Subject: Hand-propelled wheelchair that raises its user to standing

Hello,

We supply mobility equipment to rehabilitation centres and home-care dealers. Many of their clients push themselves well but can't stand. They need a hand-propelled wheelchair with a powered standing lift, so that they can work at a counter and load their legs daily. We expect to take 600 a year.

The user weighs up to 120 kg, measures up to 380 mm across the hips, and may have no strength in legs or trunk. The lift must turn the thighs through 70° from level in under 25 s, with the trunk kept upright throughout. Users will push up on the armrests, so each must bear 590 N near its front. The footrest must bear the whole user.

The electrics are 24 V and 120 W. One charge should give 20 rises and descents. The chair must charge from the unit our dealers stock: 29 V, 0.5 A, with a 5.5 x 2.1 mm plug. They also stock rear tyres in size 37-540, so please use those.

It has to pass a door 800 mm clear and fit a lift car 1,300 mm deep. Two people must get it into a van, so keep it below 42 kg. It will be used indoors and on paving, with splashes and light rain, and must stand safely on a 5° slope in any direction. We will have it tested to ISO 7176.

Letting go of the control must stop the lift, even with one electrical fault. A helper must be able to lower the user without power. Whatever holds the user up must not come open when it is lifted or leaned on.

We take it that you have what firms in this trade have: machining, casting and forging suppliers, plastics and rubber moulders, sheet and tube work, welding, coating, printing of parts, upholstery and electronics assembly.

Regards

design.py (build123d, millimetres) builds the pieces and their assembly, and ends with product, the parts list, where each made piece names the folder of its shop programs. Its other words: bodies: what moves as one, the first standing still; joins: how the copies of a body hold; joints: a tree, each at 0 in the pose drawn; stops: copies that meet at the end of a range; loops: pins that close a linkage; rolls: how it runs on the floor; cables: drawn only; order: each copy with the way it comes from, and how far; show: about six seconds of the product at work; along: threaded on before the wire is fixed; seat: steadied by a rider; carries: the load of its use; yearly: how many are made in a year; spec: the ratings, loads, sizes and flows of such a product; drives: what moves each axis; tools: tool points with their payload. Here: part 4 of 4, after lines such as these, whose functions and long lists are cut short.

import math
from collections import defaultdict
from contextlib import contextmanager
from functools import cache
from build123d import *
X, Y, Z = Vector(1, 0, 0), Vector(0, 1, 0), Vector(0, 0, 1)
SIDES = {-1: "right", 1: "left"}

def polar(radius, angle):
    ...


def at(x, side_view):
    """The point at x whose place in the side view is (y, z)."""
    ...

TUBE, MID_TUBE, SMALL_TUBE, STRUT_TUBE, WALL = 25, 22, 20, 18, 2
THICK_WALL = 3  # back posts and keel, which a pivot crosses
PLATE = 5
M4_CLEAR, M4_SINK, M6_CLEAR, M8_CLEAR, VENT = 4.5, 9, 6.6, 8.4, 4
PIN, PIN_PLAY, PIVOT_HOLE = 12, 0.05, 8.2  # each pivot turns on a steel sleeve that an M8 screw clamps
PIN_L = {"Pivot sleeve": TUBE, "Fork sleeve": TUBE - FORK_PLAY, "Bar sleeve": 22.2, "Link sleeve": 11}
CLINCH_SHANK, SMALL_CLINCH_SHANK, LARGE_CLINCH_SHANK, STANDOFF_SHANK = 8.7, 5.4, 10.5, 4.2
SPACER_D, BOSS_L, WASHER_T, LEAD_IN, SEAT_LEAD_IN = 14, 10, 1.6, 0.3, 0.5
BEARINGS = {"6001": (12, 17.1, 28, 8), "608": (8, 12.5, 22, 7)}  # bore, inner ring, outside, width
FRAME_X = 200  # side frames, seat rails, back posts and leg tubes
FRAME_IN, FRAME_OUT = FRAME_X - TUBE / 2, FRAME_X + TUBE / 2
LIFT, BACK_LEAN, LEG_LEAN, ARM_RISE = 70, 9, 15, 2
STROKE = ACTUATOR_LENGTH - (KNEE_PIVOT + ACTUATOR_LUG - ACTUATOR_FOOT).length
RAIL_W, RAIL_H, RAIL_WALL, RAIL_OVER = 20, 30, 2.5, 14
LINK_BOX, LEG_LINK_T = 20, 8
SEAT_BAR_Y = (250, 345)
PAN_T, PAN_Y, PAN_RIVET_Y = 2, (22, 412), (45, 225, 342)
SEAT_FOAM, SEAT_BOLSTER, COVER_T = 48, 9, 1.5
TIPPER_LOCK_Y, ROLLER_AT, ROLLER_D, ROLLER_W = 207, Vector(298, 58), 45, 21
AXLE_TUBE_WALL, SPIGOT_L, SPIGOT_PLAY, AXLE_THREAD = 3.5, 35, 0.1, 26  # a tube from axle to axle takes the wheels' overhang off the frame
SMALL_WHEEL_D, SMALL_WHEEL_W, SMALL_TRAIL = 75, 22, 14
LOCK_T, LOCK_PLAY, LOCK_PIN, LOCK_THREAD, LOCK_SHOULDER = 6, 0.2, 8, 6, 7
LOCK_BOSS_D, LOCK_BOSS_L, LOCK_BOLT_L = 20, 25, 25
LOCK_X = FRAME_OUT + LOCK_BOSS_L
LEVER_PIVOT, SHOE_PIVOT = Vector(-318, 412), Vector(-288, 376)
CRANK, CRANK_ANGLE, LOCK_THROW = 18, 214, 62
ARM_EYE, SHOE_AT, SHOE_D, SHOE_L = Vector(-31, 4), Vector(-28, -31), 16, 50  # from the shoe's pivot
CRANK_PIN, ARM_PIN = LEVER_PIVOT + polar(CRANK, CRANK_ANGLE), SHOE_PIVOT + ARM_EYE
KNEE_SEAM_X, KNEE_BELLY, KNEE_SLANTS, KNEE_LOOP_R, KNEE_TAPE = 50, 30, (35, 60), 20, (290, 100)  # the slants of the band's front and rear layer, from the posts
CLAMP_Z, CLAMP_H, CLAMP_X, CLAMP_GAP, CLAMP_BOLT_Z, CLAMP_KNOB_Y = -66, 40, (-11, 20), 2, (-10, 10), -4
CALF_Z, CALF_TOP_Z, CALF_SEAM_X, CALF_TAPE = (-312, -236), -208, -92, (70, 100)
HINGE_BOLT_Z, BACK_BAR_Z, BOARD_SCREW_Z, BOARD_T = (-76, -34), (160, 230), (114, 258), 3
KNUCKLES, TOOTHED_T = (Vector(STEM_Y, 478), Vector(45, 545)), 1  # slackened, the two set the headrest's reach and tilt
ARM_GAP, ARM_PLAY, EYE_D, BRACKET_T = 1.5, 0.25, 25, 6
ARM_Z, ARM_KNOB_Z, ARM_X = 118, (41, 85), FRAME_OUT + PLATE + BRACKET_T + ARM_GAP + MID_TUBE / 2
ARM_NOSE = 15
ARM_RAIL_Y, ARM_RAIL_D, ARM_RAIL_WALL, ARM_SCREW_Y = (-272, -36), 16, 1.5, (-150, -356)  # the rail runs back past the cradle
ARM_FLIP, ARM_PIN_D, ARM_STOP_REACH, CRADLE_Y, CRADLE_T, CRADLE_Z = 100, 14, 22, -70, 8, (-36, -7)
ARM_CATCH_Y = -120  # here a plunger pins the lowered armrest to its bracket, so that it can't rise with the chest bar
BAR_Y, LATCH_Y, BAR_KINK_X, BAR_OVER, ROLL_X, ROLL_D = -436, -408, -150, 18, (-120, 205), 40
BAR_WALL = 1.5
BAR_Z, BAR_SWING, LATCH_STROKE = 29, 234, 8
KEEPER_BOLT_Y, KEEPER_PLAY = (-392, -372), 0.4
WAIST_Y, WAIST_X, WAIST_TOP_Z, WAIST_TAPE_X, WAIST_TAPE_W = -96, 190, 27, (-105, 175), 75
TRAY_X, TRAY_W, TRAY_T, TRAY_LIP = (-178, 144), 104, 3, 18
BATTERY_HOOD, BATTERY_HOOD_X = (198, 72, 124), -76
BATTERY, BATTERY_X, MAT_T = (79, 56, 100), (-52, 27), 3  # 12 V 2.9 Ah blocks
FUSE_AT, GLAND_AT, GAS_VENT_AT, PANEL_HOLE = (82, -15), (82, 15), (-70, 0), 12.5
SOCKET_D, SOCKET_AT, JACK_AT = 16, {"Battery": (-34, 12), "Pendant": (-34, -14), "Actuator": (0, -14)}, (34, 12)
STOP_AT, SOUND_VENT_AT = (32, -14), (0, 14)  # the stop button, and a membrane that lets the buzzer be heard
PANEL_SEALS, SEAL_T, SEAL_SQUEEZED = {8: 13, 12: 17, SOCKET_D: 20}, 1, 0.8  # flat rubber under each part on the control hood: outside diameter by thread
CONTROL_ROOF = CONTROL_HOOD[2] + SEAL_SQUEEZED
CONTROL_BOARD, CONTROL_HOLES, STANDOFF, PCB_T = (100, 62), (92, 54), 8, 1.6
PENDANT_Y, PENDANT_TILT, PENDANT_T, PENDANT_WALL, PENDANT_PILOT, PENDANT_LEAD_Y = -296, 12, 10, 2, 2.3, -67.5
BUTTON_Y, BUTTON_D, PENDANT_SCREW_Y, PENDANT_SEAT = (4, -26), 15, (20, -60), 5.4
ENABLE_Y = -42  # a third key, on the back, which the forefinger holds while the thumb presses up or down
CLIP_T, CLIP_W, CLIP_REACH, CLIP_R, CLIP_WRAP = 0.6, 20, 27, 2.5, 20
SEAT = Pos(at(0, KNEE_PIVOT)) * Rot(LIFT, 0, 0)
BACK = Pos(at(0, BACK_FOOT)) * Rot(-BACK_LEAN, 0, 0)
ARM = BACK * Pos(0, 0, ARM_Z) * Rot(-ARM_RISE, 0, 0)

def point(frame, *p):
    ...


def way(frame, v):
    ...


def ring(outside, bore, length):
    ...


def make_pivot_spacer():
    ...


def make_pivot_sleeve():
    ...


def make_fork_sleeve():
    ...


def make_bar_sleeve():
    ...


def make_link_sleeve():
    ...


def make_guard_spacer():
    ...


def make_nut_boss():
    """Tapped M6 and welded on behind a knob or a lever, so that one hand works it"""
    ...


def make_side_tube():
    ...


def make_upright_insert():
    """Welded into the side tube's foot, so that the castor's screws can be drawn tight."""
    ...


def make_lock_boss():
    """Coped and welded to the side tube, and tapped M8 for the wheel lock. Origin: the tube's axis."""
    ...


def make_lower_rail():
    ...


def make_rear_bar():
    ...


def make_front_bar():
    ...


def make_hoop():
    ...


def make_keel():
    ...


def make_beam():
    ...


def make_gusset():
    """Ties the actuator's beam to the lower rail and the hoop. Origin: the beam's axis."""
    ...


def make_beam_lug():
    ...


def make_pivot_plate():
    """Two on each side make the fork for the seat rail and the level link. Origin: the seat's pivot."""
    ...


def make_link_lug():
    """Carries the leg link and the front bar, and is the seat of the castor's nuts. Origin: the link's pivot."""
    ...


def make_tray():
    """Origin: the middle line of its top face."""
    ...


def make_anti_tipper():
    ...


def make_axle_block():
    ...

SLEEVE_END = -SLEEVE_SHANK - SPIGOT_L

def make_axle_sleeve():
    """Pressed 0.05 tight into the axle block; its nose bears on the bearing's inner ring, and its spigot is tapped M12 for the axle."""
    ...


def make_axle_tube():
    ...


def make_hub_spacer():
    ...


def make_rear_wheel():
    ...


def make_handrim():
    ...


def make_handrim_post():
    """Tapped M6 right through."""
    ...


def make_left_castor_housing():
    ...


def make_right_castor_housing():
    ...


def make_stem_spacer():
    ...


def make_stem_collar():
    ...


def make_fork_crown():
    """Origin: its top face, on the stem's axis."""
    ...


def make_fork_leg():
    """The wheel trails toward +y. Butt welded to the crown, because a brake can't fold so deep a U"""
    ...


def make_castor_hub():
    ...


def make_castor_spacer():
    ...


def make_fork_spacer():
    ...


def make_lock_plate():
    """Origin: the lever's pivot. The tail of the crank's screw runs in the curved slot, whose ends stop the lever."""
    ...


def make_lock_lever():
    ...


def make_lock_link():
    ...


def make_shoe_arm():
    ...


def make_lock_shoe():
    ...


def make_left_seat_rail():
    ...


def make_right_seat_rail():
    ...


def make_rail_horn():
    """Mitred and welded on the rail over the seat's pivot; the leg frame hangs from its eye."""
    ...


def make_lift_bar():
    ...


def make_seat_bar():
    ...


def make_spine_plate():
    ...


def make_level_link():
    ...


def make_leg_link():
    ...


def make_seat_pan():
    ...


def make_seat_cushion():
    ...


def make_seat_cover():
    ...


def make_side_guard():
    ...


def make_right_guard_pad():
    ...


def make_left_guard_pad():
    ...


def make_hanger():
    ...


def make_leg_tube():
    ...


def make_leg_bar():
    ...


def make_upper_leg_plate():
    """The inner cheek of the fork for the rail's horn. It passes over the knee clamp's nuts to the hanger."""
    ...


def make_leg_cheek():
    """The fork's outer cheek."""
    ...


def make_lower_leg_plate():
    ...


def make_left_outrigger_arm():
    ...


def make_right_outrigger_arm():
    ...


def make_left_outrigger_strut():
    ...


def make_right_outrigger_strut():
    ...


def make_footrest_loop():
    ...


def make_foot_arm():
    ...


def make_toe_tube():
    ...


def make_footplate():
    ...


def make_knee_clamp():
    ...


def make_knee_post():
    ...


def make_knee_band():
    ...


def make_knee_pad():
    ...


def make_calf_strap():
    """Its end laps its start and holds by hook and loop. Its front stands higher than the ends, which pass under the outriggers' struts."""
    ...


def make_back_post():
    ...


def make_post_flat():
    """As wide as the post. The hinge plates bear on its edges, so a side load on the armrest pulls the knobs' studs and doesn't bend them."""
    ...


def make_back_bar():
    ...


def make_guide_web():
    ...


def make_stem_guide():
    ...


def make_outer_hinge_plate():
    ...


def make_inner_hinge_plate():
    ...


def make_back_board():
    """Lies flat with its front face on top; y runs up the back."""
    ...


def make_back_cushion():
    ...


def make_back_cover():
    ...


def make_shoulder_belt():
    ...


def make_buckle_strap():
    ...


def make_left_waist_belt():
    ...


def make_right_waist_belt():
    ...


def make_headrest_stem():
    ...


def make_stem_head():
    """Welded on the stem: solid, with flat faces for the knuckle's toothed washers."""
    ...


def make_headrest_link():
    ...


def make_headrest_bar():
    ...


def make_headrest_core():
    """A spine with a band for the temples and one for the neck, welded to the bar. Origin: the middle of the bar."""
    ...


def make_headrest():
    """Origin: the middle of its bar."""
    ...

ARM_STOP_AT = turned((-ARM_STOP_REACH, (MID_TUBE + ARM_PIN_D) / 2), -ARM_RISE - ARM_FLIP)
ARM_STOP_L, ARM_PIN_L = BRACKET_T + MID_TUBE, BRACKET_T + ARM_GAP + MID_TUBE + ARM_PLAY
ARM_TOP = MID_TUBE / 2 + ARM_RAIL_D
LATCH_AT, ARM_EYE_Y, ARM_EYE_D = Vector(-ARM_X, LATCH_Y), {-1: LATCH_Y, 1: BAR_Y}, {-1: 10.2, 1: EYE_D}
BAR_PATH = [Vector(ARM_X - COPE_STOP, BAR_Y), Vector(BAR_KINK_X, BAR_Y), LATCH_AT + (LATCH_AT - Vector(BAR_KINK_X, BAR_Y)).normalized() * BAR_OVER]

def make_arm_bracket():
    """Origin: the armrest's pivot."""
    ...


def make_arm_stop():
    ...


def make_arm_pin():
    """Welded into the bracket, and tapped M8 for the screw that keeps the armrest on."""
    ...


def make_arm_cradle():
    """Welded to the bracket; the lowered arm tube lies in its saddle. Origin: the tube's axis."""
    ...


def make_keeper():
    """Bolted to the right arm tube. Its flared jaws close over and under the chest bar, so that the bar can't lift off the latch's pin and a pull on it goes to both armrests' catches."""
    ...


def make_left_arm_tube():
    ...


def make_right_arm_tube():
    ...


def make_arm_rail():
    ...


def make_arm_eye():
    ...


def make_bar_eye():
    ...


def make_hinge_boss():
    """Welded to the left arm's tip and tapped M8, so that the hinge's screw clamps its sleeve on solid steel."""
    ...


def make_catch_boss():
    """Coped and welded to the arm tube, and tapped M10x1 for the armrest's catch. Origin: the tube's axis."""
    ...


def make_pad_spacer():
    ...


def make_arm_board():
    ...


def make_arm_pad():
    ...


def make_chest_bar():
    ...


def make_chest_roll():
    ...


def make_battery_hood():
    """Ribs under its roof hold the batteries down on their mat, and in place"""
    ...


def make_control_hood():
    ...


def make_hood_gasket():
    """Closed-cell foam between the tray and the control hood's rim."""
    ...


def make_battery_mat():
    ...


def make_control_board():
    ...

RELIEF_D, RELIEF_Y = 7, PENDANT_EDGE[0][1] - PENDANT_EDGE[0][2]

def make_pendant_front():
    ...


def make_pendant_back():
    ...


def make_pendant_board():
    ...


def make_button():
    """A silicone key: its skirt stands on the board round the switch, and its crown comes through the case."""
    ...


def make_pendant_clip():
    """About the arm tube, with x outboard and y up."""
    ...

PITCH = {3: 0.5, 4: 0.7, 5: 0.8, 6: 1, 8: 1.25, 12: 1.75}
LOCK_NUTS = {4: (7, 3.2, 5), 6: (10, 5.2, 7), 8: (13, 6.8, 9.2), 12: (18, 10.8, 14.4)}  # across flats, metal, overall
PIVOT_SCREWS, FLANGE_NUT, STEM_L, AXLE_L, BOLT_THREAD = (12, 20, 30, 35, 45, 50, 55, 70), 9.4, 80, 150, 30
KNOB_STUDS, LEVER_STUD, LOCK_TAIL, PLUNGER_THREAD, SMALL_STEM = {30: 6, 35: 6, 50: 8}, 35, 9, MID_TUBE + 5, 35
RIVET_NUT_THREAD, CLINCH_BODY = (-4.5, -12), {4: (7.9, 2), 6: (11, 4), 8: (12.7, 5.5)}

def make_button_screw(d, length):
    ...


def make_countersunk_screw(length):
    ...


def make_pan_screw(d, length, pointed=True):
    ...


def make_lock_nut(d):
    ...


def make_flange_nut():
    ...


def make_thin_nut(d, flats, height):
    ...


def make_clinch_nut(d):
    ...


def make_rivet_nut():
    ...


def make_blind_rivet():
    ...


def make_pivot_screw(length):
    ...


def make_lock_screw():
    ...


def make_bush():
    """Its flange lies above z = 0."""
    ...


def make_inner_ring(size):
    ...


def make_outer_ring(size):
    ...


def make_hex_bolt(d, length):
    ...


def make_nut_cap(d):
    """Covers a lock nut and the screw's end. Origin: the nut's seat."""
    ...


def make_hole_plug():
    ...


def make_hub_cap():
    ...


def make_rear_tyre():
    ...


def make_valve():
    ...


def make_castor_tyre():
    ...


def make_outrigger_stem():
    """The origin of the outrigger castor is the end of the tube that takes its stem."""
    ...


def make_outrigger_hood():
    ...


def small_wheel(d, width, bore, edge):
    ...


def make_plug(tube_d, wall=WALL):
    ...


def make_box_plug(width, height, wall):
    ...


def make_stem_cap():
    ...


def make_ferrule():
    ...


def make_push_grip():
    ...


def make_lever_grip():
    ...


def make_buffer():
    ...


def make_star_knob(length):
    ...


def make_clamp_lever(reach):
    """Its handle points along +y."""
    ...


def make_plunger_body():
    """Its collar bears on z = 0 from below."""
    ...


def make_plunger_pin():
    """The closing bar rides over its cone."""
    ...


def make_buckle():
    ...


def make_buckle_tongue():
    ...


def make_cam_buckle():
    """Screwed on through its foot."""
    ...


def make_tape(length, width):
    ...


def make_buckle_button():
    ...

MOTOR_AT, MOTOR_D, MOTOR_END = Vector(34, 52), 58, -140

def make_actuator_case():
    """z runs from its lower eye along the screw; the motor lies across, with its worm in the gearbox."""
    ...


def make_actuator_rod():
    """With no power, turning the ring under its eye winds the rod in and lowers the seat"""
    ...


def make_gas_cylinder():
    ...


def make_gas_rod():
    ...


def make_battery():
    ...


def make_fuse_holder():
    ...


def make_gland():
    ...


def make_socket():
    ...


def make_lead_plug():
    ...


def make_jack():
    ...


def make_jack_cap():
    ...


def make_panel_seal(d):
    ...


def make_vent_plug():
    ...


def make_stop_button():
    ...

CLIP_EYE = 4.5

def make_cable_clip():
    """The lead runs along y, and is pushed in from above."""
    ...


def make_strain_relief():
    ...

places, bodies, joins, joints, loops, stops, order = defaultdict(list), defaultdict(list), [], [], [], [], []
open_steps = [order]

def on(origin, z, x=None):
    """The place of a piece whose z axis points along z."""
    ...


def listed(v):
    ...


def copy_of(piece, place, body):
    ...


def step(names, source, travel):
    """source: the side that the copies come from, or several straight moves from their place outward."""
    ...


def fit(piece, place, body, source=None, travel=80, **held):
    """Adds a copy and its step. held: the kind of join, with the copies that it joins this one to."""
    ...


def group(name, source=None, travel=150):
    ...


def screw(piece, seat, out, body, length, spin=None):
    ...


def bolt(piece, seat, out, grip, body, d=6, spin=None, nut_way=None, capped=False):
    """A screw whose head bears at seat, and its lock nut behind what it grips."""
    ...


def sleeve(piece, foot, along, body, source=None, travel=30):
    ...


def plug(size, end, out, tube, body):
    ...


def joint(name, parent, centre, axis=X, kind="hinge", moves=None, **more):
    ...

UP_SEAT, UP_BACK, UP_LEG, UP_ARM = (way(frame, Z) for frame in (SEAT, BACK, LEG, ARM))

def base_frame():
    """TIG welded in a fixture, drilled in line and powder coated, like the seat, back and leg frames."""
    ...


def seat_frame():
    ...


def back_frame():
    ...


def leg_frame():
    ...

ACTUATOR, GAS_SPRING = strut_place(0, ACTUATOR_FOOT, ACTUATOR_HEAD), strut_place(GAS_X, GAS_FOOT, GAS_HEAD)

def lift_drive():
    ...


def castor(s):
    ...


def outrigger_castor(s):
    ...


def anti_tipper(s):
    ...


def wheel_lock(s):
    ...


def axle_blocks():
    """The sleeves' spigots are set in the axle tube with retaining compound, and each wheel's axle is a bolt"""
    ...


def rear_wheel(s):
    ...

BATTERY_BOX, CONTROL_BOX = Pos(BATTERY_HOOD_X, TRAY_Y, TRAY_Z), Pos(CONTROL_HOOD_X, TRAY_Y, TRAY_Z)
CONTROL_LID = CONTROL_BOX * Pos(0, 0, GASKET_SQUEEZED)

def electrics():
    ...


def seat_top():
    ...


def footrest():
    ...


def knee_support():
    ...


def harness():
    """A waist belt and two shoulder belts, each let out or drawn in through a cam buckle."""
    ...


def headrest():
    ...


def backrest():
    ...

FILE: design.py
PENDANT = ARM * on((-ARM_X - CLIP_REACH - PENDANT_T, PENDANT_Y, 0), -X, -Y) * Rot(0, 0, PENDANT_TILT)


def armrest(s):
    out, arm = X * s, f"{SIDES[s]} armrest"
    frame, root = ARM * Pos(s * ARM_X, 0, 0), BACK * Pos(s * (FRAME_OUT + PLATE), 0, ARM_Z)
    with group(f"{SIDES[s]} arm bracket", out):
        bracket = fit("Arm bracket", root * Pos(out * BRACKET_T / 2), "back")
        fit("Arm pin", on(root.position, out), "back", out, weld=bracket)
        rests = [fit("Arm cradle", frame * Pos(0, CRADLE_Y, 0) * Rot(0, 0, 90 - 90 * s), "back", out, weld=bracket),
                 fit("Arm stop", on(point(root, at(0, ARM_STOP_AT)), out), "back", out, weld=bracket)]
    for z in ARM_KNOB_Z:
        screw("Star knob 50", point(root, s * BRACKET_T, 0, z - ARM_Z), out, "back", 50)
    with group(arm, out):
        tube = fit(f"{SIDES[s].title()} arm tube", frame, arm)
        fit("Arm eye", on(point(frame, s * MID_TUBE / 2, 0, 0), -out), arm, way(ARM, Y), weld=tube)
        fit("Catch boss", frame * on((0, ARM_CATCH_Y, 0), out, Y), arm, out, weld=tube)
        if s > 0:
            fit("Hinge boss", frame * Pos(0, BAR_Y, -MID_TUBE / 2), arm, way(ARM, -Y), weld=tube)
        rail = fit("Arm rail", frame * Pos(0, 0, (MID_TUBE + ARM_RAIL_D) / 2), arm, UP_ARM, weld=tube)
        for y, end in zip(ARM_RAIL_Y, (-Y, Y)):
            plug(ARM_RAIL_D, point(frame, 0, y, (MID_TUBE + ARM_RAIL_D) / 2), way(ARM, end), rail, arm)
        fit("Pad spacer", frame * Pos(0, ARM_SCREW_Y[1], MID_TUBE / 2), arm, UP_ARM)
        with group(arm + " pad", UP_ARM):
            board = fit("Arm board", frame * Pos(0, 0, ARM_TOP), arm)
            for y in ARM_SCREW_Y:
                fit("Clinch nut M6", frame * Pos(0, y, ARM_TOP + BOARD_T), arm, UP_ARM, 10, press=board)
            fit("Arm pad", frame * Pos(0, 0, ARM_TOP + BOARD_T), arm, UP_ARM, glue=board)
        for y in ARM_SCREW_Y:
            screw("Screw M6x45", point(frame, 0, y, -MID_TUBE / 2), -UP_ARM, arm, 45)
        if s < 0:
            plug(MID_TUBE, point(frame, 0, LATCH_Y - ARM_NOSE, 0), way(ARM, -Y), tube, arm)
    open_steps[-1][-1]["turn"] = {"at": listed(frame.position), "axis": listed(X), "angle": -10}
    screw("Pivot screw 20", point(root, out * ARM_PIN_L), out, "back", 20)
    joint(arm, "back", frame.position, range=[-ARM_FLIP, 0], after={"chest bar": 90, f"{SIDES[s]} arm catch": -LATCH_STROKE})
    stops.extend({"joint": arm, "at": angle, "between": [tube, rest]} for angle, rest in zip((0, -ARM_FLIP), rests))


def chest_bar():
    hinge, latch = point(ARM, ARM_X, BAR_Y, 0), ARM * Pos(LATCH_AT - Z * MID_TUBE / 2)
    step([copy_of("Plunger body", latch, "right armrest"), copy_of("Plunger pin", latch, "latch")], -UP_ARM, 45)
    fit("Thin nut M10", latch * Pos(0, 0, MID_TUBE), "right armrest", UP_ARM, 20)
    sleeve("Bar sleeve", foot := hinge + UP_ARM * (BAR_Z - MID_TUBE / 2), UP_ARM, "left armrest")
    with group("chest bar", UP_ARM):
        bar = fit("Chest bar", ARM * Pos(0, 0, BAR_Z), "chest bar")
        fit("Bar eye", ARM * Pos(ARM_X, BAR_Y, BAR_Z - MID_TUBE / 2), "chest bar", X, weld=bar)
        fit("Chest roll", ARM * Pos(0, BAR_Y, BAR_Z), "chest bar", press=bar)
        open_steps[-1][-1]["along"] = bar
        plug("22x1.5", point(ARM, BAR_PATH[2] + Z * BAR_Z), way(ARM, (BAR_PATH[2] - BAR_PATH[1]).normalized()), bar, "chest bar")
    screw("Pivot screw 35", foot + UP_ARM * PIN_L["Bar sleeve"], UP_ARM, "left armrest", 35)
    flank = ARM * Pos(MID_TUBE / 2 - ARM_X, 0, 0)
    keeper = fit("Keeper", flank * Pos(PLATE / 2, 0, 0), "right armrest", [X * 14, way(ARM, Y) * 60, UP_ARM * 120])
    for y in KEEPER_BOLT_Y:
        bolt("Screw M6x35", point(flank, PLATE, y, 0), X, PLATE + MID_TUBE, "right armrest")
    joint("latch", "right armrest", latch.position, UP_ARM, "slide", range=[-LATCH_STROKE, 0], holds_by=["Plunger body-1", "Plunger pin-1"])
    joint("chest bar", "left armrest", hinge, UP_ARM, range=[0, BAR_SWING], after={"latch": -LATCH_STROKE}, holds_by=["Plunger pin-1", bar])
    stops.extend([{"joint": "chest bar", "at": 0, "between": [bar, keeper]}, {"joint": "chest bar", "at": BAR_SWING, "between": ["Chest roll-1", "Arm pad-2"]}])


def arm_catch(s):
    """A plunger like the latch's, screwed into the arm tube's boss. Its pin reaches through the tube into the bracket."""
    arm, catch, out = f"{SIDES[s]} armrest", f"{SIDES[s]} arm catch", X * s
    seat = ARM * on((s * (ARM_X + PLUNGER_THREAD - MID_TUBE / 2), ARM_CATCH_Y, 0), -out)
    plunger = [copy_of("Plunger body", seat, arm), copy_of("Plunger pin", seat, catch)]
    step(plunger, out, 45)
    joint(catch, arm, seat.position, -out, "slide", range=[-LATCH_STROKE, 0], holds_by=list(plunger))


def pendant():
    """A bead of neutral silicone seals the halves, the screws and the grommet"""
    arm, out, down = "right armrest", way(PENDANT, Z), way(PENDANT, -Y)
    with group("pendant", -X, 120):
        front = fit("Pendant front", PENDANT, arm)
        for y in BUTTON_Y:
            fit("Button", PENDANT * Pos(0, y, PCB_T / 2), arm, -out, 20)
        fit("Pendant board", PENDANT * Pos(0, 0, -PCB_T / 2), arm, -out, 20)
        fit("Button", PENDANT * Rot(0, 180, 0) * Pos(0, ENABLE_Y, PCB_T / 2), arm, -out, 20)
        fit("Strain relief", on(point(PENDANT, 0, RELIEF_Y, 0), down), arm, -out, 20)
        fit("Pendant back", PENDANT * Rot(0, 180, 0), arm, -out, 30)
        for y in PENDANT_SCREW_Y:
            screw("Tapping screw 2.9x13", point(PENDANT, 0, y, -PENDANT_SEAT), -out, arm, 16)
        fit("Pendant clip", ARM * on((-ARM_X, PENDANT_Y, 0), Y, -X), arm, -out, 30, clamp="Right arm tube-1")
        screw("Tapping screw 2.9x6.5", point(PENDANT, 0, 0, -PENDANT_T - CLIP_T), -out, arm, 7)


COIL_X, BACK_CLIP_X = -140, -95
CABLE_CLIPS = [("back", "Back board-1", BACK * on((BACK_CLIP_X, -TUBE / 2, 50), Y, X)),  # they lead the pendant's cable past the pivots
               *(("seat", f"Seat bar-{k}", SEAT * on((COIL_X, SEAT_BAR_Y[k - 1], -RAIL_H / 2), -Z, X)) for k in (2, 1)),
               ("base", "Battery hood-1", BATTERY_BOX * on((0, -22, BATTERY_HOOD[2]), Z, -Y))]

base_frame()
seat_frame()
back_frame()
leg_frame()
lift_drive()
axle_blocks()
for hand in SIDES:
    castor(hand)
    outrigger_castor(hand)
    anti_tipper(hand)
    wheel_lock(hand)
electrics()
footrest()
seat_top()
knee_support()
backrest()
harness()
headrest()
for hand in SIDES:
    armrest(hand)
chest_bar()
for hand in SIDES:
    arm_catch(hand)
pendant()
for body, host, place in CABLE_CLIPS:
    fit("Cable clip", place, body, way(place, Z), 20, glue=host)
for hand in SIDES:
    rear_wheel(hand)

# ================================================================ wiring
# 24 V, 10 A: two 12 V 2.9 Ah blocks in series, the fuse in the plus lead, the battery lead and its plug, J1 of the control board.
# Actuator motor, 24 V 5 A: relays K1 and K2 through J2 and the actuator lead; its two end switches lie inside it, in the motor's lead.
# The motor's return runs through Q3 and a shunt, which the amplifier U3 reads. Only the pendant's enable key, on a core of its own, can turn Q3 on, and only the up or down key pulls a relay in:
# letting go of either stops the lift, even if the other key sticks, a core chafes or a relay has welded. The controller starts no move before it has seen all keys free,
# and turns Q3 off while a relay switches, and when the current rises above that of the rated load.
# A tilt sensor on the board lets the controller block raising beyond 5 degrees in any direction; lowering stays free.
# Stop button, latching: through J6 it feeds the relays' coils and the regulator, so pressing it opens both relays and Q3. It is the main switch too.
# 5 V, 10 mA: the board's regulator; it feeds the controller, the tilt sensor, the shunt's amplifier and, through J3 and the five-core pendant lead, the up, down and enable keys.
# Charger, 29 V 0.5 A: its socket and J4, through a diode to the battery.
# Each lead has a plug of another series or pin count on the board, so no two can be swapped.
def cable(d, finish, *stations):
    return {"d": d, "finish": finish, "through": [[body, listed(p), listed(Vector(heading).normalized())] for body, p, heading in stations]}


def coil(body, start, end, turns, radius=7):
    """Stations along a spiral lead, four to a turn."""
    frame, length = on(start, end - start), (end - start).length
    return [(body, point(frame, polar(radius, 90 * k) + Z * (length * k / (4 * turns))), way(frame, polar(2 * math.pi * radius, 90 * k + 90) + Z * (length / turns))) for k in range(4 * turns + 1)]


def terminal(k, s):
    return point(BATTERY_BOX, BATTERY_X[k] + s * 28, 18, BATTERY[2] + MAT_T + 4)


def roof(name, rise):
    return point(CONTROL_LID, *{**SOCKET_AT, "Charger": JACK_AT, "Stop": STOP_AT}[name], CONTROL_ROOF + rise)


HEADER_AT = {"Battery": (-37, 24), "Actuator": (-5, 25), "Pendant": (-34, -24), "Charger": (31, 24), "Stop": (19, 24)}  # J1 to J4 and J6 on the control board
header = lambda name: point(CONTROL_BOX, *HEADER_AT[name], STANDOFF - TRAY_T + PCB_T)
in_battery_box = lambda spot, rise: point(BATTERY_BOX, *spot, BATTERY_HOOD[2] + rise)
clipped = [(body, point(place, Z * CLIP_EYE), way(place, Y)) for body, _, place in CABLE_CLIPS]
cables = [
    cable(2.5, "red plastic", ("base", terminal(0, 1), Z + X), ("base", terminal(1, -1), X - Z)),
    cable(2.5, "red plastic", ("base", terminal(1, 1), Z + X), ("base", in_battery_box((72, 4), -24), X - Z * 3 - Y), ("base", in_battery_box(FUSE_AT, -32), Z - Y)),
    cable(2.5, "red plastic", ("base", in_battery_box(FUSE_AT, -26) + Y * 5, Y), ("base", in_battery_box(GLAND_AT, -8), Z)),
    cable(2.5, "black plastic", ("base", terminal(0, -1), Z + Y), ("base", point(BATTERY_BOX, BATTERY_X[0] - 14, 21, 113), X), ("base", point(BATTERY_BOX, 60, 21, 113), X), ("base", in_battery_box(GLAND_AT, -8), Z)),
    cable(6, "black rubber", ("base", in_battery_box(GLAND_AT, -8), Z), ("base", in_battery_box(GLAND_AT, 22), Z), ("base", in_battery_box(GLAND_AT, 44) + X * 22, X), ("base", roof("Battery", 70), -Z),
          ("base", roof("Battery", 36), -Z)),
    cable(6, "black rubber", ("actuator case", point(ACTUATOR, at(32, MOTOR_AT)), X), ("actuator case", point(ACTUATOR, at(56, MOTOR_AT) + Y * 22), way(ACTUATOR, Y)),
          ("base", Vector(70, -60, 330), Y + Z * 0.6), ("base", roof("Actuator", 62) - Y * 24, Y), ("base", roof("Actuator", 36), -Z)),
    *(cable(4, "black plastic", ("base", roof(name, {"Charger": -13, "Stop": -28}.get(name, -14)), -Z), ("base", header(name), -Z)) for name in HEADER_AT),
    cable(4, "white plastic",
          ("right armrest", point(PENDANT, 0, PENDANT_LEAD_Y, 0), way(PENDANT, -Y)), ("right armrest", point(PENDANT, 0, RELIEF_Y - 26, 0), way(PENDANT, -Y)),
          ("right armrest", point(ARM, -273, -305, -140), Y), *coil("back", point(BACK, -262, -190, -8), point(BACK, -252, -70, 22), 9),
          ("back", point(BACK, -252, 10, 16), Y), ("back", point(BACK, -200, 36, 50), X + Z * 0.5), ("back", point(BACK, -120, 32, 92), X), clipped[0], ("back", point(BACK, BACK_CLIP_X, 10, -60), -Z),
          *clipped[1:3],
          *coil("actuator rod", Vector(COIL_X, -282, 572), Vector(COIL_X, -200, 432), 14),
          ("base", Vector(COIL_X, -60, 380), Y), clipped[3], ("base", roof("Pendant", 62) - X * 24 - Y * 10, X), ("base", roof("Pendant", 36), -Z)),
]


if __name__ == "__main__":
    def copies(name, piece):
        return [place * piece for place in places[name]]

    assembly = Compound(children=[
        *copies("Side tube", make_side_tube()),  # Side tube
        *copies("Upright insert", make_upright_insert()),  # Upright insert
        *copies("Lock boss", make_lock_boss()),  # Lock boss
        *copies("Lower rail", make_lower_rail()),  # Lower rail
        *copies("Rear bar", make_rear_bar()),  # Rear bar
        *copies("Front bar", make_front_bar()),  # Front bar
        *copies("Hoop", make_hoop()),  # Hoop
        *copies("Keel", make_keel()),  # Keel
        *copies("Beam", make_beam()),  # Beam
        *copies("Gusset", make_gusset()),  # Gusset
        *copies("Beam lug", make_beam_lug()),  # Beam lug
        *copies("Pivot plate", make_pivot_plate()),  # Pivot plate
        *copies("Link lug", make_link_lug()),  # Link lug
        *copies("Level link", make_level_link()),  # Level link
        *copies("Leg link", make_leg_link()),  # Leg link
        *copies("Handrim", make_handrim()),  # Handrim
        *copies("Handrim post", make_handrim_post()),  # Handrim post
        *copies("Nut boss", make_nut_boss()),  # Nut boss
        *copies("Back post", make_back_post()),  # Back post
        *copies("Post flat", make_post_flat()),  # Post flat
        *copies("Back bar", make_back_bar()),  # Back bar
        *copies("Guide web", make_guide_web()),  # Guide web
        *copies("Stem guide", make_stem_guide()),  # Stem guide
        *copies("Tray", make_tray()),  # Tray
        *copies("Anti-tipper", make_anti_tipper()),  # Anti-tipper
        *copies("Left seat rail", make_left_seat_rail()),  # Left seat rail
        *copies("Right seat rail", make_right_seat_rail()),  # Right seat rail
        *copies("Rail horn", make_rail_horn()),  # Rail horn
        *copies("Lift bar", make_lift_bar()),  # Lift bar
        *copies("Seat bar", make_seat_bar()),  # Seat bar
        *copies("Spine plate", make_spine_plate()),  # Spine plate
        *copies("Hanger", make_hanger()),  # Hanger
        *copies("Leg tube", make_leg_tube()),  # Leg tube
        *copies("Leg bar", make_leg_bar()),  # Leg bar
        *copies("Upper leg plate", make_upper_leg_plate()),  # Upper leg plate
        *copies("Leg cheek", make_leg_cheek()),  # Leg cheek
        *copies("Lower leg plate", make_lower_leg_plate()),  # Lower leg plate
        *copies("Left outrigger arm", make_left_outrigger_arm()),  # Left outrigger arm
        *copies("Right outrigger arm", make_right_outrigger_arm()),  # Right outrigger arm
        *copies("Left outrigger strut", make_left_outrigger_strut()),  # Left outrigger strut
        *copies("Right outrigger strut", make_right_outrigger_strut()),  # Right outrigger strut
        *copies("Footrest loop", make_footrest_loop()),  # Footrest loop
        *copies("Foot arm", make_foot_arm()),  # Foot arm
        *copies("Toe tube", make_toe_tube()),  # Toe tube
        *copies("Footplate", make_footplate()),  # Footplate
        *copies("Black nut boss", make_nut_boss()),  # Black nut boss
        *copies("Outer hinge plate", make_outer_hinge_plate()),  # Outer hinge plate
        *copies("Inner hinge plate", make_inner_hinge_plate()),  # Inner hinge plate
        *copies("Headrest link", make_headrest_link()),  # Headrest link
        *copies("Axle block", make_axle_block()),  # Axle block
        *copies("Axle tube", make_axle_tube()),  # Axle tube
        *copies("Left castor housing", make_left_castor_housing()),  # Left castor housing
        *copies("Right castor housing", make_right_castor_housing()),  # Right castor housing
        *copies("Knee clamp", make_knee_clamp()),  # Knee clamp
        *copies("Knee post", make_knee_post()),  # Knee post
        *copies("Guard spacer", make_guard_spacer()),  # Guard spacer
        *copies("Pad spacer", make_pad_spacer()),  # Pad spacer
        *copies("Pivot spacer", make_pivot_spacer()),  # Pivot spacer
        *copies("Headrest bar", make_headrest_bar()),  # Headrest bar
        *copies("Headrest stem", make_headrest_stem()),  # Headrest stem
        *copies("Stem head", make_stem_head()),  # Stem head
        *copies("Headrest core", make_headrest_core()),  # Headrest core
        *copies("Hub spacer", make_hub_spacer()),  # Hub spacer
        *copies("Stem spacer", make_stem_spacer()),  # Stem spacer
        *copies("Stem collar", make_stem_collar()),  # Stem collar
        *copies("Castor spacer", make_castor_spacer()),  # Castor spacer
        *copies("Fork spacer", make_fork_spacer()),  # Fork spacer
        *copies("Seat pan", make_seat_pan()),  # Seat pan
        *copies("Back board", make_back_board()),  # Back board
        *copies("Arm board", make_arm_board()),  # Arm board
        *copies("Lock plate", make_lock_plate()),  # Lock plate
        *copies("Lock lever", make_lock_lever()),  # Lock lever
        *copies("Lock link", make_lock_link()),  # Lock link
        *copies("Shoe arm", make_shoe_arm()),  # Shoe arm
        *copies("Fork crown", make_fork_crown()),  # Fork crown
        *copies("Fork leg", make_fork_leg()),  # Fork leg
        *copies("Arm bracket", make_arm_bracket()),  # Arm bracket
        *copies("Arm stop", make_arm_stop()),  # Arm stop
        *copies("Arm pin", make_arm_pin()),  # Arm pin
        *copies("Arm cradle", make_arm_cradle()),  # Arm cradle
        *copies("Keeper", make_keeper()),  # Keeper
        *copies("Chest bar", make_chest_bar()),  # Chest bar
        *copies("Bar eye", make_bar_eye()),  # Bar eye
        *copies("Left arm tube", make_left_arm_tube()),  # Left arm tube
        *copies("Right arm tube", make_right_arm_tube()),  # Right arm tube
        *copies("Arm eye", make_arm_eye()),  # Arm eye
        *copies("Arm rail", make_arm_rail()),  # Arm rail
        *copies("Hinge boss", make_hinge_boss()),  # Hinge boss
        *copies("Catch boss", make_catch_boss()),  # Catch boss
        *copies("Axle sleeve", make_axle_sleeve()),  # Axle sleeve
        *copies("Pivot sleeve", make_pivot_sleeve()),  # Pivot sleeve
        *copies("Fork sleeve", make_fork_sleeve()),  # Fork sleeve
        *copies("Bar sleeve", make_bar_sleeve()),  # Bar sleeve
        *copies("Link sleeve", make_link_sleeve()),  # Link sleeve
        *copies("Lock shoe", make_lock_shoe()),  # Lock shoe
        *copies("Rear wheel", make_rear_wheel()),  # Rear wheel
        *copies("Castor hub", make_castor_hub()),  # Castor hub
        *copies("Seat cushion", make_seat_cushion()),  # Seat cushion
        *copies("Back cushion", make_back_cushion()),  # Back cushion
        *copies("Left guard pad", make_left_guard_pad()),  # Left guard pad
        *copies("Right guard pad", make_right_guard_pad()),  # Right guard pad
        *copies("Headrest", make_headrest()),  # Headrest
        *copies("Arm pad", make_arm_pad()),  # Arm pad
        *copies("Chest roll", make_chest_roll()),  # Chest roll
        *copies("Knee pad", make_knee_pad()),  # Knee pad
        *copies("Battery mat", make_battery_mat()),  # Battery mat
        *copies("Hood gasket", make_hood_gasket()),  # Hood gasket
        *copies("Seat cover", make_seat_cover()),  # Seat cover
        *copies("Back cover", make_back_cover()),  # Back cover
        *copies("Knee band", make_knee_band()),  # Knee band
        *copies("Calf strap", make_calf_strap()),  # Calf strap
        *copies("Left waist belt", make_left_waist_belt()),  # Left waist belt
        *copies("Right waist belt", make_right_waist_belt()),  # Right waist belt
        *copies("Shoulder belt", make_shoulder_belt()),  # Shoulder belt
        *copies("Buckle strap", make_buckle_strap()),  # Buckle strap
        *copies("Side guard", make_side_guard()),  # Side guard
        *copies("Battery hood", make_battery_hood()),  # Battery hood
        *copies("Control hood", make_control_hood()),  # Control hood
        *copies("Pendant front", make_pendant_front()),  # Pendant front
        *copies("Pendant back", make_pendant_back()),  # Pendant back
        *copies("Button", make_button()),  # Button
        *copies("Pendant clip", make_pendant_clip()),  # Pendant clip
        *copies("Control board", make_control_board()),  # Control board
        *copies("Pendant board", make_pendant_board()),  # Pendant board
        *copies("Screw M6x35", make_button_screw(6, 35)),  # Screw M6x35
        *copies("Screw M6x45", make_button_screw(6, 45)),  # Screw M6x45
        *copies("Screw M6x16, thread lock", make_button_screw(6, 16)),  # Screw M6x16, thread lock
        *copies("Wave washer", ring(16, M8_CLEAR, 0.5)),  # Wave washer
        *copies("Toothed washer", ring(15, M8_CLEAR, TOOTHED_T)),  # Toothed washer
        *copies("Screw M8x70", make_button_screw(8, 70)),  # Screw M8x70
        *copies("Screw M4x30", make_countersunk_screw(30)),  # Screw M4x30
        *copies("Screw M3x6", make_pan_screw(3, 6, pointed=False)),  # Screw M3x6
        *copies("Screw M4x10", make_pan_screw(4, 10, pointed=False)),  # Screw M4x10
        *copies("Tapping screw 2.9x13", make_pan_screw(2.9, 13)),  # Tapping screw 2.9x13
        *copies("Tapping screw 2.9x6.5", make_pan_screw(2.9, 6.5)),  # Tapping screw 2.9x6.5
        *copies("Lock nut M4", make_lock_nut(4)),  # Lock nut M4
        *copies("Lock nut M6", make_lock_nut(6)),  # Lock nut M6
        *copies("Lock nut M8", make_lock_nut(8)),  # Lock nut M8
        *copies("Lock nut M12", make_lock_nut(12)),  # Lock nut M12
        *copies("Thin nut M8", make_thin_nut(8, 13, 4)),  # Thin nut M8
        *copies("Thin nut M10", make_thin_nut(10, 16, 5)),  # Thin nut M10
        *copies("Thin nut M12", make_thin_nut(12, 18, 6)),  # Thin nut M12
        *copies("Socket nut", make_thin_nut(SOCKET_D, 19, 3)),  # Socket nut
        *copies("Flange lock nut M8", make_flange_nut()),  # Flange lock nut M8
        *copies("Washer M6", ring(12, 6.4, WASHER_T)),  # Washer M6
        *copies("Washer M8", ring(16, M8_CLEAR, WASHER_T)),  # Washer M8
        *copies("Standoff", ring(STANDOFF_SHANK, 3, STANDOFF)),  # Standoff
        *copies("Pivot screw 12", make_pivot_screw(12)),  # Pivot screw 12
        *copies("Pivot screw 20", make_pivot_screw(20)),  # Pivot screw 20
        *copies("Pivot screw 30", make_pivot_screw(30)),  # Pivot screw 30
        *copies("Pivot screw 35", make_pivot_screw(35)),  # Pivot screw 35
        *copies("Pivot screw 45", make_pivot_screw(45)),  # Pivot screw 45
        *copies("Pivot screw 50", make_pivot_screw(50)),  # Pivot screw 50
        *copies("Pivot screw 55", make_pivot_screw(55)),  # Pivot screw 55
        *copies("Pivot screw 70", make_pivot_screw(70)),  # Pivot screw 70
        *copies("Bearing 6001 inner ring", make_inner_ring("6001")),  # Bearing 6001 inner ring
        *copies("Bearing 6001 outer ring", make_outer_ring("6001")),  # Bearing 6001 outer ring
        *copies("Bearing 608 inner ring", make_inner_ring("608")),  # Bearing 608 inner ring
        *copies("Bearing 608 outer ring", make_outer_ring("608")),  # Bearing 608 outer ring
        *copies("Tube plug 20", make_plug(SMALL_TUBE)),  # Tube plug 20
        *copies("Tube plug 22", make_plug(MID_TUBE)),  # Tube plug 22
        *copies("Tube plug 22x1.5", make_plug(MID_TUBE, BAR_WALL)),  # Tube plug 22x1.5
        *copies("Tube plug 25", make_plug(TUBE)),  # Tube plug 25
        *copies("Tube plug 25x3", make_plug(TUBE, THICK_WALL)),  # Tube plug 25x3
        *copies("Tube plug 16", make_plug(ARM_RAIL_D, ARM_RAIL_WALL)),  # Tube plug 16
        *copies("Rail plug", make_box_plug(RAIL_W, RAIL_H, RAIL_WALL)),  # Rail plug
        *copies("Link plug", make_box_plug(LINK_BOX, LINK_BOX, WALL)),  # Link plug
        *copies("Battery socket", make_socket()),  # Battery socket
        *copies("Battery plug", make_lead_plug()),  # Battery plug
        *copies("Pendant socket", make_socket()),  # Pendant socket
        *copies("Pendant plug", make_lead_plug()),  # Pendant plug
        *copies("Actuator socket", make_socket()),  # Actuator socket
        *copies("Actuator plug", make_lead_plug()),  # Actuator plug
        *copies("Outrigger expander", ring(MID_TUBE - 2 * WALL + 0.06, 10, SMALL_STEM)),  # Outrigger expander
        *copies("Stem bolt", make_hex_bolt(12, STEM_L)),  # Stem bolt
        *copies("Axle bolt", make_hex_bolt(12, AXLE_L)),  # Axle bolt
        *copies("Lock bolt", make_hex_bolt(8, LOCK_BOLT_L)),  # Lock bolt
        *copies("Lock screw, thread lock", make_lock_screw()),  # Lock screw, thread lock
        *copies("Outrigger wheel", small_wheel(SMALL_WHEEL_D, SMALL_WHEEL_W, 8.1, 10)),  # Outrigger wheel
        *copies("Roller", small_wheel(ROLLER_D, ROLLER_W, PIN + 0.2, 5)),  # Roller
        *copies("Seat buffer", make_buffer()),  # Seat buffer
        *copies("Red clamp lever", make_clamp_lever(45)),  # Red clamp lever
        *copies("Black clamp lever", make_clamp_lever(65)),  # Black clamp lever
        *copies("Charger socket", make_jack()),  # Charger socket
        *copies("Socket cap", make_jack_cap()),  # Socket cap
        *copies("Panel seal M8", make_panel_seal(8)),  # Panel seal M8
        *copies("Panel seal M12", make_panel_seal(12)),  # Panel seal M12
        *copies("Panel seal M16", make_panel_seal(SOCKET_D)),  # Panel seal M16
        *copies("Vent plug", make_vent_plug()),  # Vent plug
        *copies("Stop button", make_stop_button()),  # Stop button
        *copies("Bush", make_bush()),  # Bush
        *copies("Hub cap", make_hub_cap()),  # Hub cap
        *copies("Nut cap M6", make_nut_cap(6)),  # Nut cap M6
        *copies("Nut cap M8", make_nut_cap(8)),  # Nut cap M8
        *copies("Hole plug", make_hole_plug()),  # Hole plug
        *copies("Rear tyre", make_rear_tyre()),  # Rear tyre
        *copies("Valve", make_valve()),  # Valve
        *copies("Castor tyre", make_castor_tyre()),  # Castor tyre
        *copies("Outrigger stem", make_outrigger_stem()),  # Outrigger stem
        *copies("Outrigger hood", make_outrigger_hood()),  # Outrigger hood
        *copies("Stem cap", make_stem_cap()),  # Stem cap
        *copies("Ferrule", make_ferrule()),  # Ferrule
        *copies("Push grip", make_push_grip()),  # Push grip
        *copies("Lever grip", make_lever_grip()),  # Lever grip
        *copies("Blind rivet", make_blind_rivet()),  # Blind rivet
        *copies("Rivet nut", make_rivet_nut()),  # Rivet nut
        *copies("Plunger body", make_plunger_body()),  # Plunger body
        *copies("Plunger pin", make_plunger_pin()),  # Plunger pin
        *copies("Buckle", make_buckle()),  # Buckle
        *copies("Buckle button", make_buckle_button()),  # Buckle button
        *copies("Buckle tongue", make_buckle_tongue()),  # Buckle tongue
        *copies("Cam buckle", make_cam_buckle()),  # Cam buckle
        *copies("Knee tape", make_tape(*KNEE_TAPE)),  # Knee tape
        *copies("Calf tape", make_tape(*CALF_TAPE)),  # Calf tape
        *copies("Waist tape", make_tape(WAIST_TAPE_X[1] - WAIST_TAPE_X[0], WAIST_TAPE_W)),  # Waist tape
        *copies("Actuator case", make_actuator_case()),  # Actuator case
        *copies("Actuator rod", make_actuator_rod()),  # Actuator rod
        *copies("Gas cylinder", make_gas_cylinder()),  # Gas cylinder
        *copies("Gas rod", make_gas_rod()),  # Gas rod
        *copies("Battery", make_battery()),  # Battery
        *copies("Fuse holder", make_fuse_holder()),  # Fuse holder
        *copies("Gland", make_gland()),  # Gland
        *copies("Cable clip", make_cable_clip()),  # Cable clip
        *copies("Strain relief", make_strain_relief()),  # Strain relief
        *copies("Star knob 30", make_star_knob(30)),  # Star knob 30
        *copies("Star knob 35", make_star_knob(35)),  # Star knob 35
        *copies("Star knob 50", make_star_knob(50)),  # Star knob 50
        *copies("Clinch nut M6", make_clinch_nut(6)),  # Clinch nut M6
        *copies("Clinch nut M8", make_clinch_nut(8)),  # Clinch nut M8
        *copies("Clinch nut M4", make_clinch_nut(4)),  # Clinch nut M4
    ])

# The bent aluminium tubes are bought and bent in T4, and aged to T6 (177 C, 8 h) before coating; those of a frame go into the oven with it, after welding.
ALLOY, SHEET_ALLOY, STEEL, TURNING_STEEL = "aluminium 6061-T6", "aluminium 5052-H32", "structural steel S355", "free-cutting steel 11SMnPb30"
WHITE, BLACK, BLACK_ANODISED, DARK_FOAM, CLOTH = "#ececef paint", "#1f1f22 paint", "#2a2a2d anodised", "#3e3d42 foam", "#48474d fabric"


def made(material, finish, *names):
    return {name: {"folder": name.lower().replace(" ", "_").replace("-", "_"), "material": material, "finish": finish} for name in names}


def thread(male, d, start, end, pitch=None):
    return {"male": male, "d": d, "pitch": pitch or PITCH[d], "from": listed(start), "to": listed(end)}


def bought(name, material, finish, grams, *threads):
    return {"bought": name, "material": material, "finish": finish, "grams": grams, **({"threads": list(threads)} if threads else {})}


def stud(d, length, top=0, pitch=None):
    return thread(True, d, Z * top, Z * (top - length), pitch)


ACTUATOR_NAME = "linear actuator 24 V 120 W, 4000 N, stroke 150, 8 mm/s, self-locking worm and lead screw, two limit switches, manual lowering ring, IP54"
GAS_NAME, CASTOR_NAME = "gas spring 8/19, 700 N, stroke 180", "swivel castor 75 mm, hooded, expanding stem for bore 18"
PLUNGER_NAME, BUCKLE_NAME = "spring index plunger M10x1, pin 6", "push-button belt buckle 50 mm"
POLES = {"Battery": 2, "Actuator": 3, "Pendant": 5}

product = {
    "name": "Standing wheelchair with powered lift",
    "yearly": 600,
    "pieces": {
        **made(ALLOY, WHITE, "Side tube", "Lower rail", "Rear bar", "Front bar", "Hoop", "Keel", "Beam", "Gusset", "Beam lug", "Pivot plate", "Link lug", "Level link",
               "Leg link", "Handrim", "Handrim post", "Nut boss", "Back post", "Back bar", "Guide web", "Stem guide", "Upright insert", "Lock boss", "Post flat"),
        **made(SHEET_ALLOY, WHITE, "Tray"),
        **made(ALLOY, BLACK, "Anti-tipper", "Left seat rail", "Right seat rail", "Rail horn", "Lift bar", "Seat bar", "Spine plate", "Hanger", "Leg tube", "Leg bar", "Leg cheek",
               "Upper leg plate", "Lower leg plate", "Left outrigger arm", "Right outrigger arm", "Left outrigger strut", "Right outrigger strut", "Footrest loop",
               "Foot arm", "Toe tube", "Footplate", "Black nut boss", "Outer hinge plate", "Inner hinge plate", "Headrest link"),
        **made(ALLOY, BLACK_ANODISED, "Axle block", "Left castor housing", "Right castor housing", "Knee clamp", "Knee post", "Pad spacer", "Pivot spacer",
               "Headrest bar", "Lock shoe", "Axle tube", "Guard spacer"),
        **made(SHEET_ALLOY, BLACK_ANODISED, "Headrest core"),
        **made(ALLOY, "aluminium", "Headrest stem", "Stem head"),
        **made(SHEET_ALLOY, BLACK, "Seat pan", "Back board", "Arm board"),
        **made(STEEL, "#26262a zinc", "Lock plate", "Lock lever", "Lock link", "Shoe arm"),
        **made(STEEL, BLACK, "Fork crown", "Fork leg", "Arm bracket", "Arm stop", "Arm pin", "Arm cradle", "Keeper", "Chest bar", "Bar eye"),
        **made(STEEL, WHITE, "Left arm tube", "Right arm tube", "Arm eye", "Arm rail", "Hinge boss", "Catch boss"),
        **made(TURNING_STEEL, "zinc steel", "Axle sleeve", "Pivot sleeve", "Fork sleeve", "Bar sleeve", "Link sleeve", "Hub spacer", "Stem spacer", "Stem collar", "Castor spacer", "Fork spacer"),
        **made("PA6-GF30", "#f2f2f4 plastic", "Rear wheel"),
        **made("PA6-GF30", "#262628 plastic", "Castor hub"),
        **made("foam", DARK_FOAM, "Seat cushion", "Back cushion", "Left guard pad", "Right guard pad", "Headrest", "Arm pad", "Chest roll", "Knee pad", "Battery mat", "Hood gasket"),
        **made("fabric", CLOTH, "Seat cover", "Back cover", "Knee band", "Calf strap", "Left waist belt", "Right waist belt"),
        **made("fabric", "#2b2a2e fabric", "Shoulder belt", "Buckle strap"),
        **made(SHEET_ALLOY, "#4b4b50 paint", "Side guard"),
        **made("ABS V0", "#66666b plastic", "Battery hood"),
        **made("ABS V0", "#262628 plastic", "Control hood"),
        **made("ABS", "#f4f4f6 plastic", "Pendant front", "Pendant back"),
        **made("silicone", "#7d93cf plastic", "Button"),
        **made("stainless spring steel 301", "stainless steel", "Pendant clip"),
        **made("FR4", "green", "Control board", "Pendant board"),
        **{f"Screw M6x{n}": {"bought": f"ISO7380 M6x{n}", "finish": "blackened steel"} for n in (35, 45)},
        "Screw M6x16, thread lock": {"bought": "ISO7380 M6x16", "finish": "blackened steel"},  # with a locking patch
        "Screw M8x70": {"bought": "ISO7380 M8x70", "finish": "blackened steel"},
        "Screw M4x30": {"bought": "ISO10642 M4x30", "finish": "blackened steel"},
        "Screw M3x6": {"bought": "ISO7045 M3x6"},
        "Screw M4x10": {"bought": "ISO7045 M4x10"},
        **{f"Tapping screw 2.9x{n}": {"bought": f"TAPPING 2.9x{n}"} for n in (6.5, 13)},
        **{f"Lock nut M{d}": {"bought": f"ISO10511 M{d}", "finish": "blackened steel"} for d in LOCK_NUTS},
        **{f"Thin nut M{d}": {"bought": f"ISO4035 M{d}x{pitch}"} for d, pitch in ((8, 1), (10, 1), (12, 1.5))},
        **{f"Washer M{d}": {"bought": f"ISO7089 M{d}"} for d in (6, 8)},
        "Lock bolt": {"bought": f"ISO4017 M8x{LOCK_BOLT_L}", "finish": "blackened steel"},
        "Flange lock nut M8": bought("flange lock nut ISO 7043 M8", "bolt steel 23MnB4", "blackened steel", 8, thread(False, 8, Z * 0, Z * FLANGE_NUT)),
        **{f"Bearing {size} {kind} ring": {"bought": f"BEARING {size}"} for size in BEARINGS for kind in ("inner", "outer")},
        **{f"Clinch nut M{d}": {"bought": f"CLINCH M{d}"} for d in (4, 6)},
        "Clinch nut M8": bought("self-clinching nut M8, for hole 10.5", "cold-heading steel C10C", "zinc steel", 4, thread(False, 8, Z * -0.9, Z * CLINCH_BODY[8][1])),
        "Toothed washer": bought("lock washer M8, ribbed on both faces", "spring steel", "blackened steel", 1),
        "Rivet nut": bought("rivet nut M6, flat head, knurled shank 9, grip 0.5 to 3", "cold-heading steel C10C", "zinc steel", 4, thread(False, 6, *(Z * z for z in RIVET_NUT_THREAD))),
        "Blind rivet": bought("blind rivet ISO 15977 4.8x10", SHEET_ALLOY, "aluminium", 1),
        "Standoff": {"bought": "STANDOFF M3x8"},
        "Gland": {"bought": "GLAND M12"},
        "Charger socket": {"bought": "JACK 5.5x2.1"},

        **{f"Pivot screw {n}": bought(f"flanged button screw ISO 7380-2 M8x{n}, 10.9", "alloy steel 42CrMo4", "blackened steel", round(5 + 0.35 * n), stud(8, min(n, 28), min(n, 28) - n))
           for n in PIVOT_SCREWS},
        "Lock screw, thread lock": bought("low-head shoulder screw M6, shoulder 8x7, 10.9, with locking patch", "alloy steel 42CrMo4", "blackened steel", 8, stud(LOCK_THREAD, LOCK_TAIL, -LOCK_SHOULDER)),
        "Wave washer": {"bought": "DIN137 M8"},
        **{name: bought(f"hexagon bolt ISO 4014 M12x{n}, 10.9", "alloy steel 42CrMo4", "zinc steel", n + 5, stud(12, BOLT_THREAD, BOLT_THREAD - n)) for name, n in (("Stem bolt", STEM_L), ("Axle bolt", AXLE_L))},
        "Bush": bought("flanged bush 12x15x10, oiled bronze", "sintered bronze", "bronze", 6),
        "Hub cap": bought("push-on cap for hexagon 18", "LDPE", "black plastic", 3),
        **{f"Nut cap M{d}": bought(f"push-on cap for hexagon {LOCK_NUTS[d][0]}, tall", "LDPE", "black plastic", grams) for d, grams in ((6, 1), (8, 2))},
        "Hole plug": bought("snap-in plug for hole 6.5, panel 3", "LDPE", "black plastic", 0.2),
        "Rear tyre": bought("pneumatic tyre 24 x 1 3/8 (37-540) with inner tube", "rubber", "#c3c7d6 rubber", 560),
        "Valve": bought("Schrader valve of the inner tube, with cap", "rubber", "black rubber", 8),
        "Castor tyre": bought("polyurethane castor tyre 8 x 1 1/4", "rubber", "#b4c3c6 rubber", 240),
        "Outrigger stem": bought(CASTOR_NAME, "mild steel S235", "zinc steel", 70),
        "Outrigger expander": bought(CASTOR_NAME, "rubber", "black rubber", 6),
        "Outrigger hood": bought(CASTOR_NAME, "PA6", "#38383c plastic", 90),
        "Outrigger wheel": bought(CASTOR_NAME, "PA6", "#303034 plastic", 80),
        "Roller": bought("anti-tip roller 45x21, bore 12", "PA6", "black plastic", 30),
        **{f"Tube plug {d}": bought(f"ribbed plug for tube {d}", "LDPE", "black plastic", 2) for d in (ARM_RAIL_D, SMALL_TUBE, MID_TUBE, "22x1.5", TUBE, "25x3")},
        "Rail plug": bought("ribbed plug for tube 30x20", "LDPE", "black plastic", 2),
        "Link plug": bought("ribbed plug for tube 20x20", "LDPE", "black plastic", 2),
        "Stem cap": bought("cover cap for bore 28", "LDPE", "black plastic", 3),
        "Ferrule": bought("rubber ferrule for tube 20", "rubber", "black rubber", 7),
        "Push grip": bought("push handle grip for tube 25", "rubber", "#3e3d42 rubber", 40),
        "Lever grip": bought("ball-ended lever grip for flat bar 12x6", "rubber", "black rubber", 10),
        "Seat buffer": bought("rubber buffer 20x10, stud M6x35", "rubber NR", "black rubber", 14, stud(6, LEVER_STUD)),
        **{f"Star knob {n}": bought(f"star knob {2 * d + 16}, steel stud M{d}x{n}, 8.8", "PA6", "black plastic", {6: 18, 8: 34}[d], stud(d, n)) for n, d in KNOB_STUDS.items()},
        "Red clamp lever": bought("clamp lever 45, stud M6x35, red", "zinc", "#d8303c paint", 28, stud(6, LEVER_STUD)),
        "Black clamp lever": bought("clamp lever 65, stud M6x35, black", "zinc", BLACK, 35, stud(6, LEVER_STUD)),
        "Plunger body": bought(PLUNGER_NAME, "mild steel S235", "zinc steel", 16, stud(10, PLUNGER_THREAD, PLUNGER_THREAD, 1)),
        "Plunger pin": bought(PLUNGER_NAME, "steel C45", "black plastic", 14),
        "Buckle": bought(BUCKLE_NAME, "PA6", "#38383c plastic", 50),
        "Buckle tongue": bought(BUCKLE_NAME, "PA6", "#38383c plastic", 40),
        "Cam buckle": bought("screw-on cam buckle for webbing 50, 3 kN", "mild steel S235", "blackened steel", 60),
        **{f"{name} tape": bought(f"hook-and-loop tape {width} wide, sew-on, a pair", "fabric", "#2b2a2e fabric", grams)
           for name, width, grams in (("Knee", KNEE_TAPE[1], 18), ("Calf", CALF_TAPE[1], 4), ("Waist", WAIST_TAPE_W, 13))},
        "Buckle button": bought(BUCKLE_NAME, "PA6", "#e0483c plastic", 3),
        "Actuator case": bought(ACTUATOR_NAME, "aluminium A380", "#c9cacd paint", 1450),
        "Actuator rod": bought(ACTUATOR_NAME, "stainless steel 304", "stainless steel", 350),
        "Gas cylinder": bought(GAS_NAME, "mild steel S235", "#38383c paint", 190),
        "Gas rod": bought(GAS_NAME, "steel C45", "chrome", 110),
        "Battery": bought("sealed lead-acid battery 12 V 2.9 Ah", "ABS", "black plastic", 1300),
        "Fuse holder": bought("sealed panel fuse holder 5x20 with fuse 10 A, IP67", "bakelite", "black plastic", 8, stud(12, 10, 0, 1.5)),
        **{f"{name} socket": bought(f"keyed panel socket M16, {n} pins, 10 A, IP67", "zinc", "nickel", 10, stud(SOCKET_D, 8, 0, 1), stud(SOCKET_D, 7, 9, 1)) for name, n in POLES.items()},
        **{f"{name} plug": bought(f"keyed cable plug M16, {n} pins, 10 A, IP67", "zinc", "nickel", 18, thread(False, SOCKET_D, Z * 2, Z * 9, 1)) for name, n in POLES.items()},
        "Stop button": bought("latching mushroom stop button 16 mm, turn to release, one break contact 24 V 3 A, IP65", "PA6", "#d8303c plastic", 18, stud(SOCKET_D, 12, 0, 1)),
        "Vent plug": bought("membrane vent plug M12x1.5, IP67", "PA6", "black plastic", 2, stud(12, 10, 0, 1.5)),
        "Socket cap": bought("splash cap for charging socket 5.5x2.1", "rubber", "black rubber", 1),
        **{f"Panel seal M{d}": bought(f"flat sealing washer {d}x{outside}x{SEAL_T}, EPDM", "rubber", "black rubber", 0.2) for d, outside in PANEL_SEALS.items()},
        "Socket nut": bought("panel nut M16x1", "brass C360", "nickel", 2, thread(False, SOCKET_D, Z * 0, Z * 3, 1)),
        "Cable clip": bought("self-adhesive clip for cable 4", "PA6", "black plastic", 1),
        "Strain relief": bought("strain relief grommet for cable 4", "TPE", "white plastic", 2),
    },
    "bodies": bodies,
    "joins": joins,
    "joints": joints,
    "loops": loops,
    "stops": stops,
    # The outrigger wheels roll only while the chair is raised; seated, they hang 100 above the floor
    "rolls": {"along": [0, -1, 0], "wheels": [[f"{side} {wheel}", f"{tyre}-{k}"] for k, side in enumerate(SIDES.values(), 1)
                                              for wheel, tyre in (("wheel", "Rear tyre"), ("castor wheel", "Castor tyre"), ("outrigger wheel", "Outrigger wheel"))]},
    # The actuator's brake is its self-locking worm and screw
    "drives": [{"joint": "actuator", "by": ["Actuator case-1", "Actuator rod-1"], "rated": 4000, "peak": 5000, "speed": 8, "brake": True}],
    "tools": [{"on": "Seat cushion-1", "at": listed(point(SEAT, 0, 240, RAIL_H / 2 + PAN_T + SEAT_FOAM)), "payload_kg": 120}],
    "carries": [{"on": ["Seat pan-1"], "newtons": 1180}, {"on": ["Footplate-1"], "newtons": 1180}],
    "seat": "Seat cushion-1",
    "cables": cables,
    "order": order,
    "show": [
        {"move": {"actuator": -round(STROKE, 2)}, "seconds": 1.6},
        {"move": {"latch": -LATCH_STROKE}, "seconds": 0.2},
        {"move": {"chest bar": 90}, "seconds": 0.4},
        {"move": {"right arm catch": -LATCH_STROKE}, "seconds": 0.2},
        {"move": {"right armrest": -ARM_FLIP}, "seconds": 0.5},
        {"move": {"right armrest": 0}, "seconds": 0.5},
        {"move": {"right arm catch": 0}, "seconds": 0.2},
        {"move": {"chest bar": 0}, "seconds": 0.4},
        {"move": {"latch": 0}, "seconds": 0.2},
        {"move": {"roll": 500}, "seconds": 1},
        {"move": {"right lock lever": LOCK_THROW, "left lock lever": LOCK_THROW}, "seconds": 0.4},
        {"move": {"actuator": 0}, "seconds": 1.8},
    ],
    "spec": {"grams": 32000, "volts": 24, "watts": 120,
             "loads": [{"on": f"Arm board-{k}", "newtons": 590, "way": [0, 0, -1], "at": listed(point(ARM, s * ARM_X, ARM_SCREW_Y[1], ARM_TOP))} for k, s in enumerate(SIDES, 1)],  # half of the user on each armrest
             "work": [{"drive": "actuator", "by": "motor", "out": "seat", "travel": LIFT, "newtons": 320000, "rated": 4000}]},
}
product["pieces"]["Black nut boss"]["folder"] = "nut_boss"
product["pieces"]["Pendant clip"]["flexible"] = True
product["pieces"]["Axle sleeve"]["threads"] = [thread(False, 12, Z * SLEEVE_END, Z * (SLEEVE_END + AXLE_THREAD))]
product["pieces"]["Catch boss"]["threads"] = [thread(False, 10, Z * (MID_TUBE / 2), Z * (PLUNGER_THREAD - MID_TUBE / 2), 1)]
product["pieces"]["Lock boss"]["threads"] = [thread(False, 8, Z * TUBE / 2, Z * (LOCK_X - FRAME_X))]
product["pieces"]["Knee clamp"]["threads"] = [thread(False, 6, (-CLAMP_GAP / 2, CLAMP_KNOB_Y, 0), (CLAMP_X[0], CLAMP_KNOB_Y, 0))]
for tapped, holes in (("Lock plate", [(0, 0), SHOE_PIVOT - LEVER_PIVOT]), ("Lock lever", [CRANK_PIN - LEVER_PIVOT]), ("Shoe arm", [ARM_EYE])):
    product["pieces"][tapped]["threads"] = [thread(False, LOCK_THREAD, at(-LOCK_T / 2, p), at(LOCK_T / 2, p)) for p in holes]
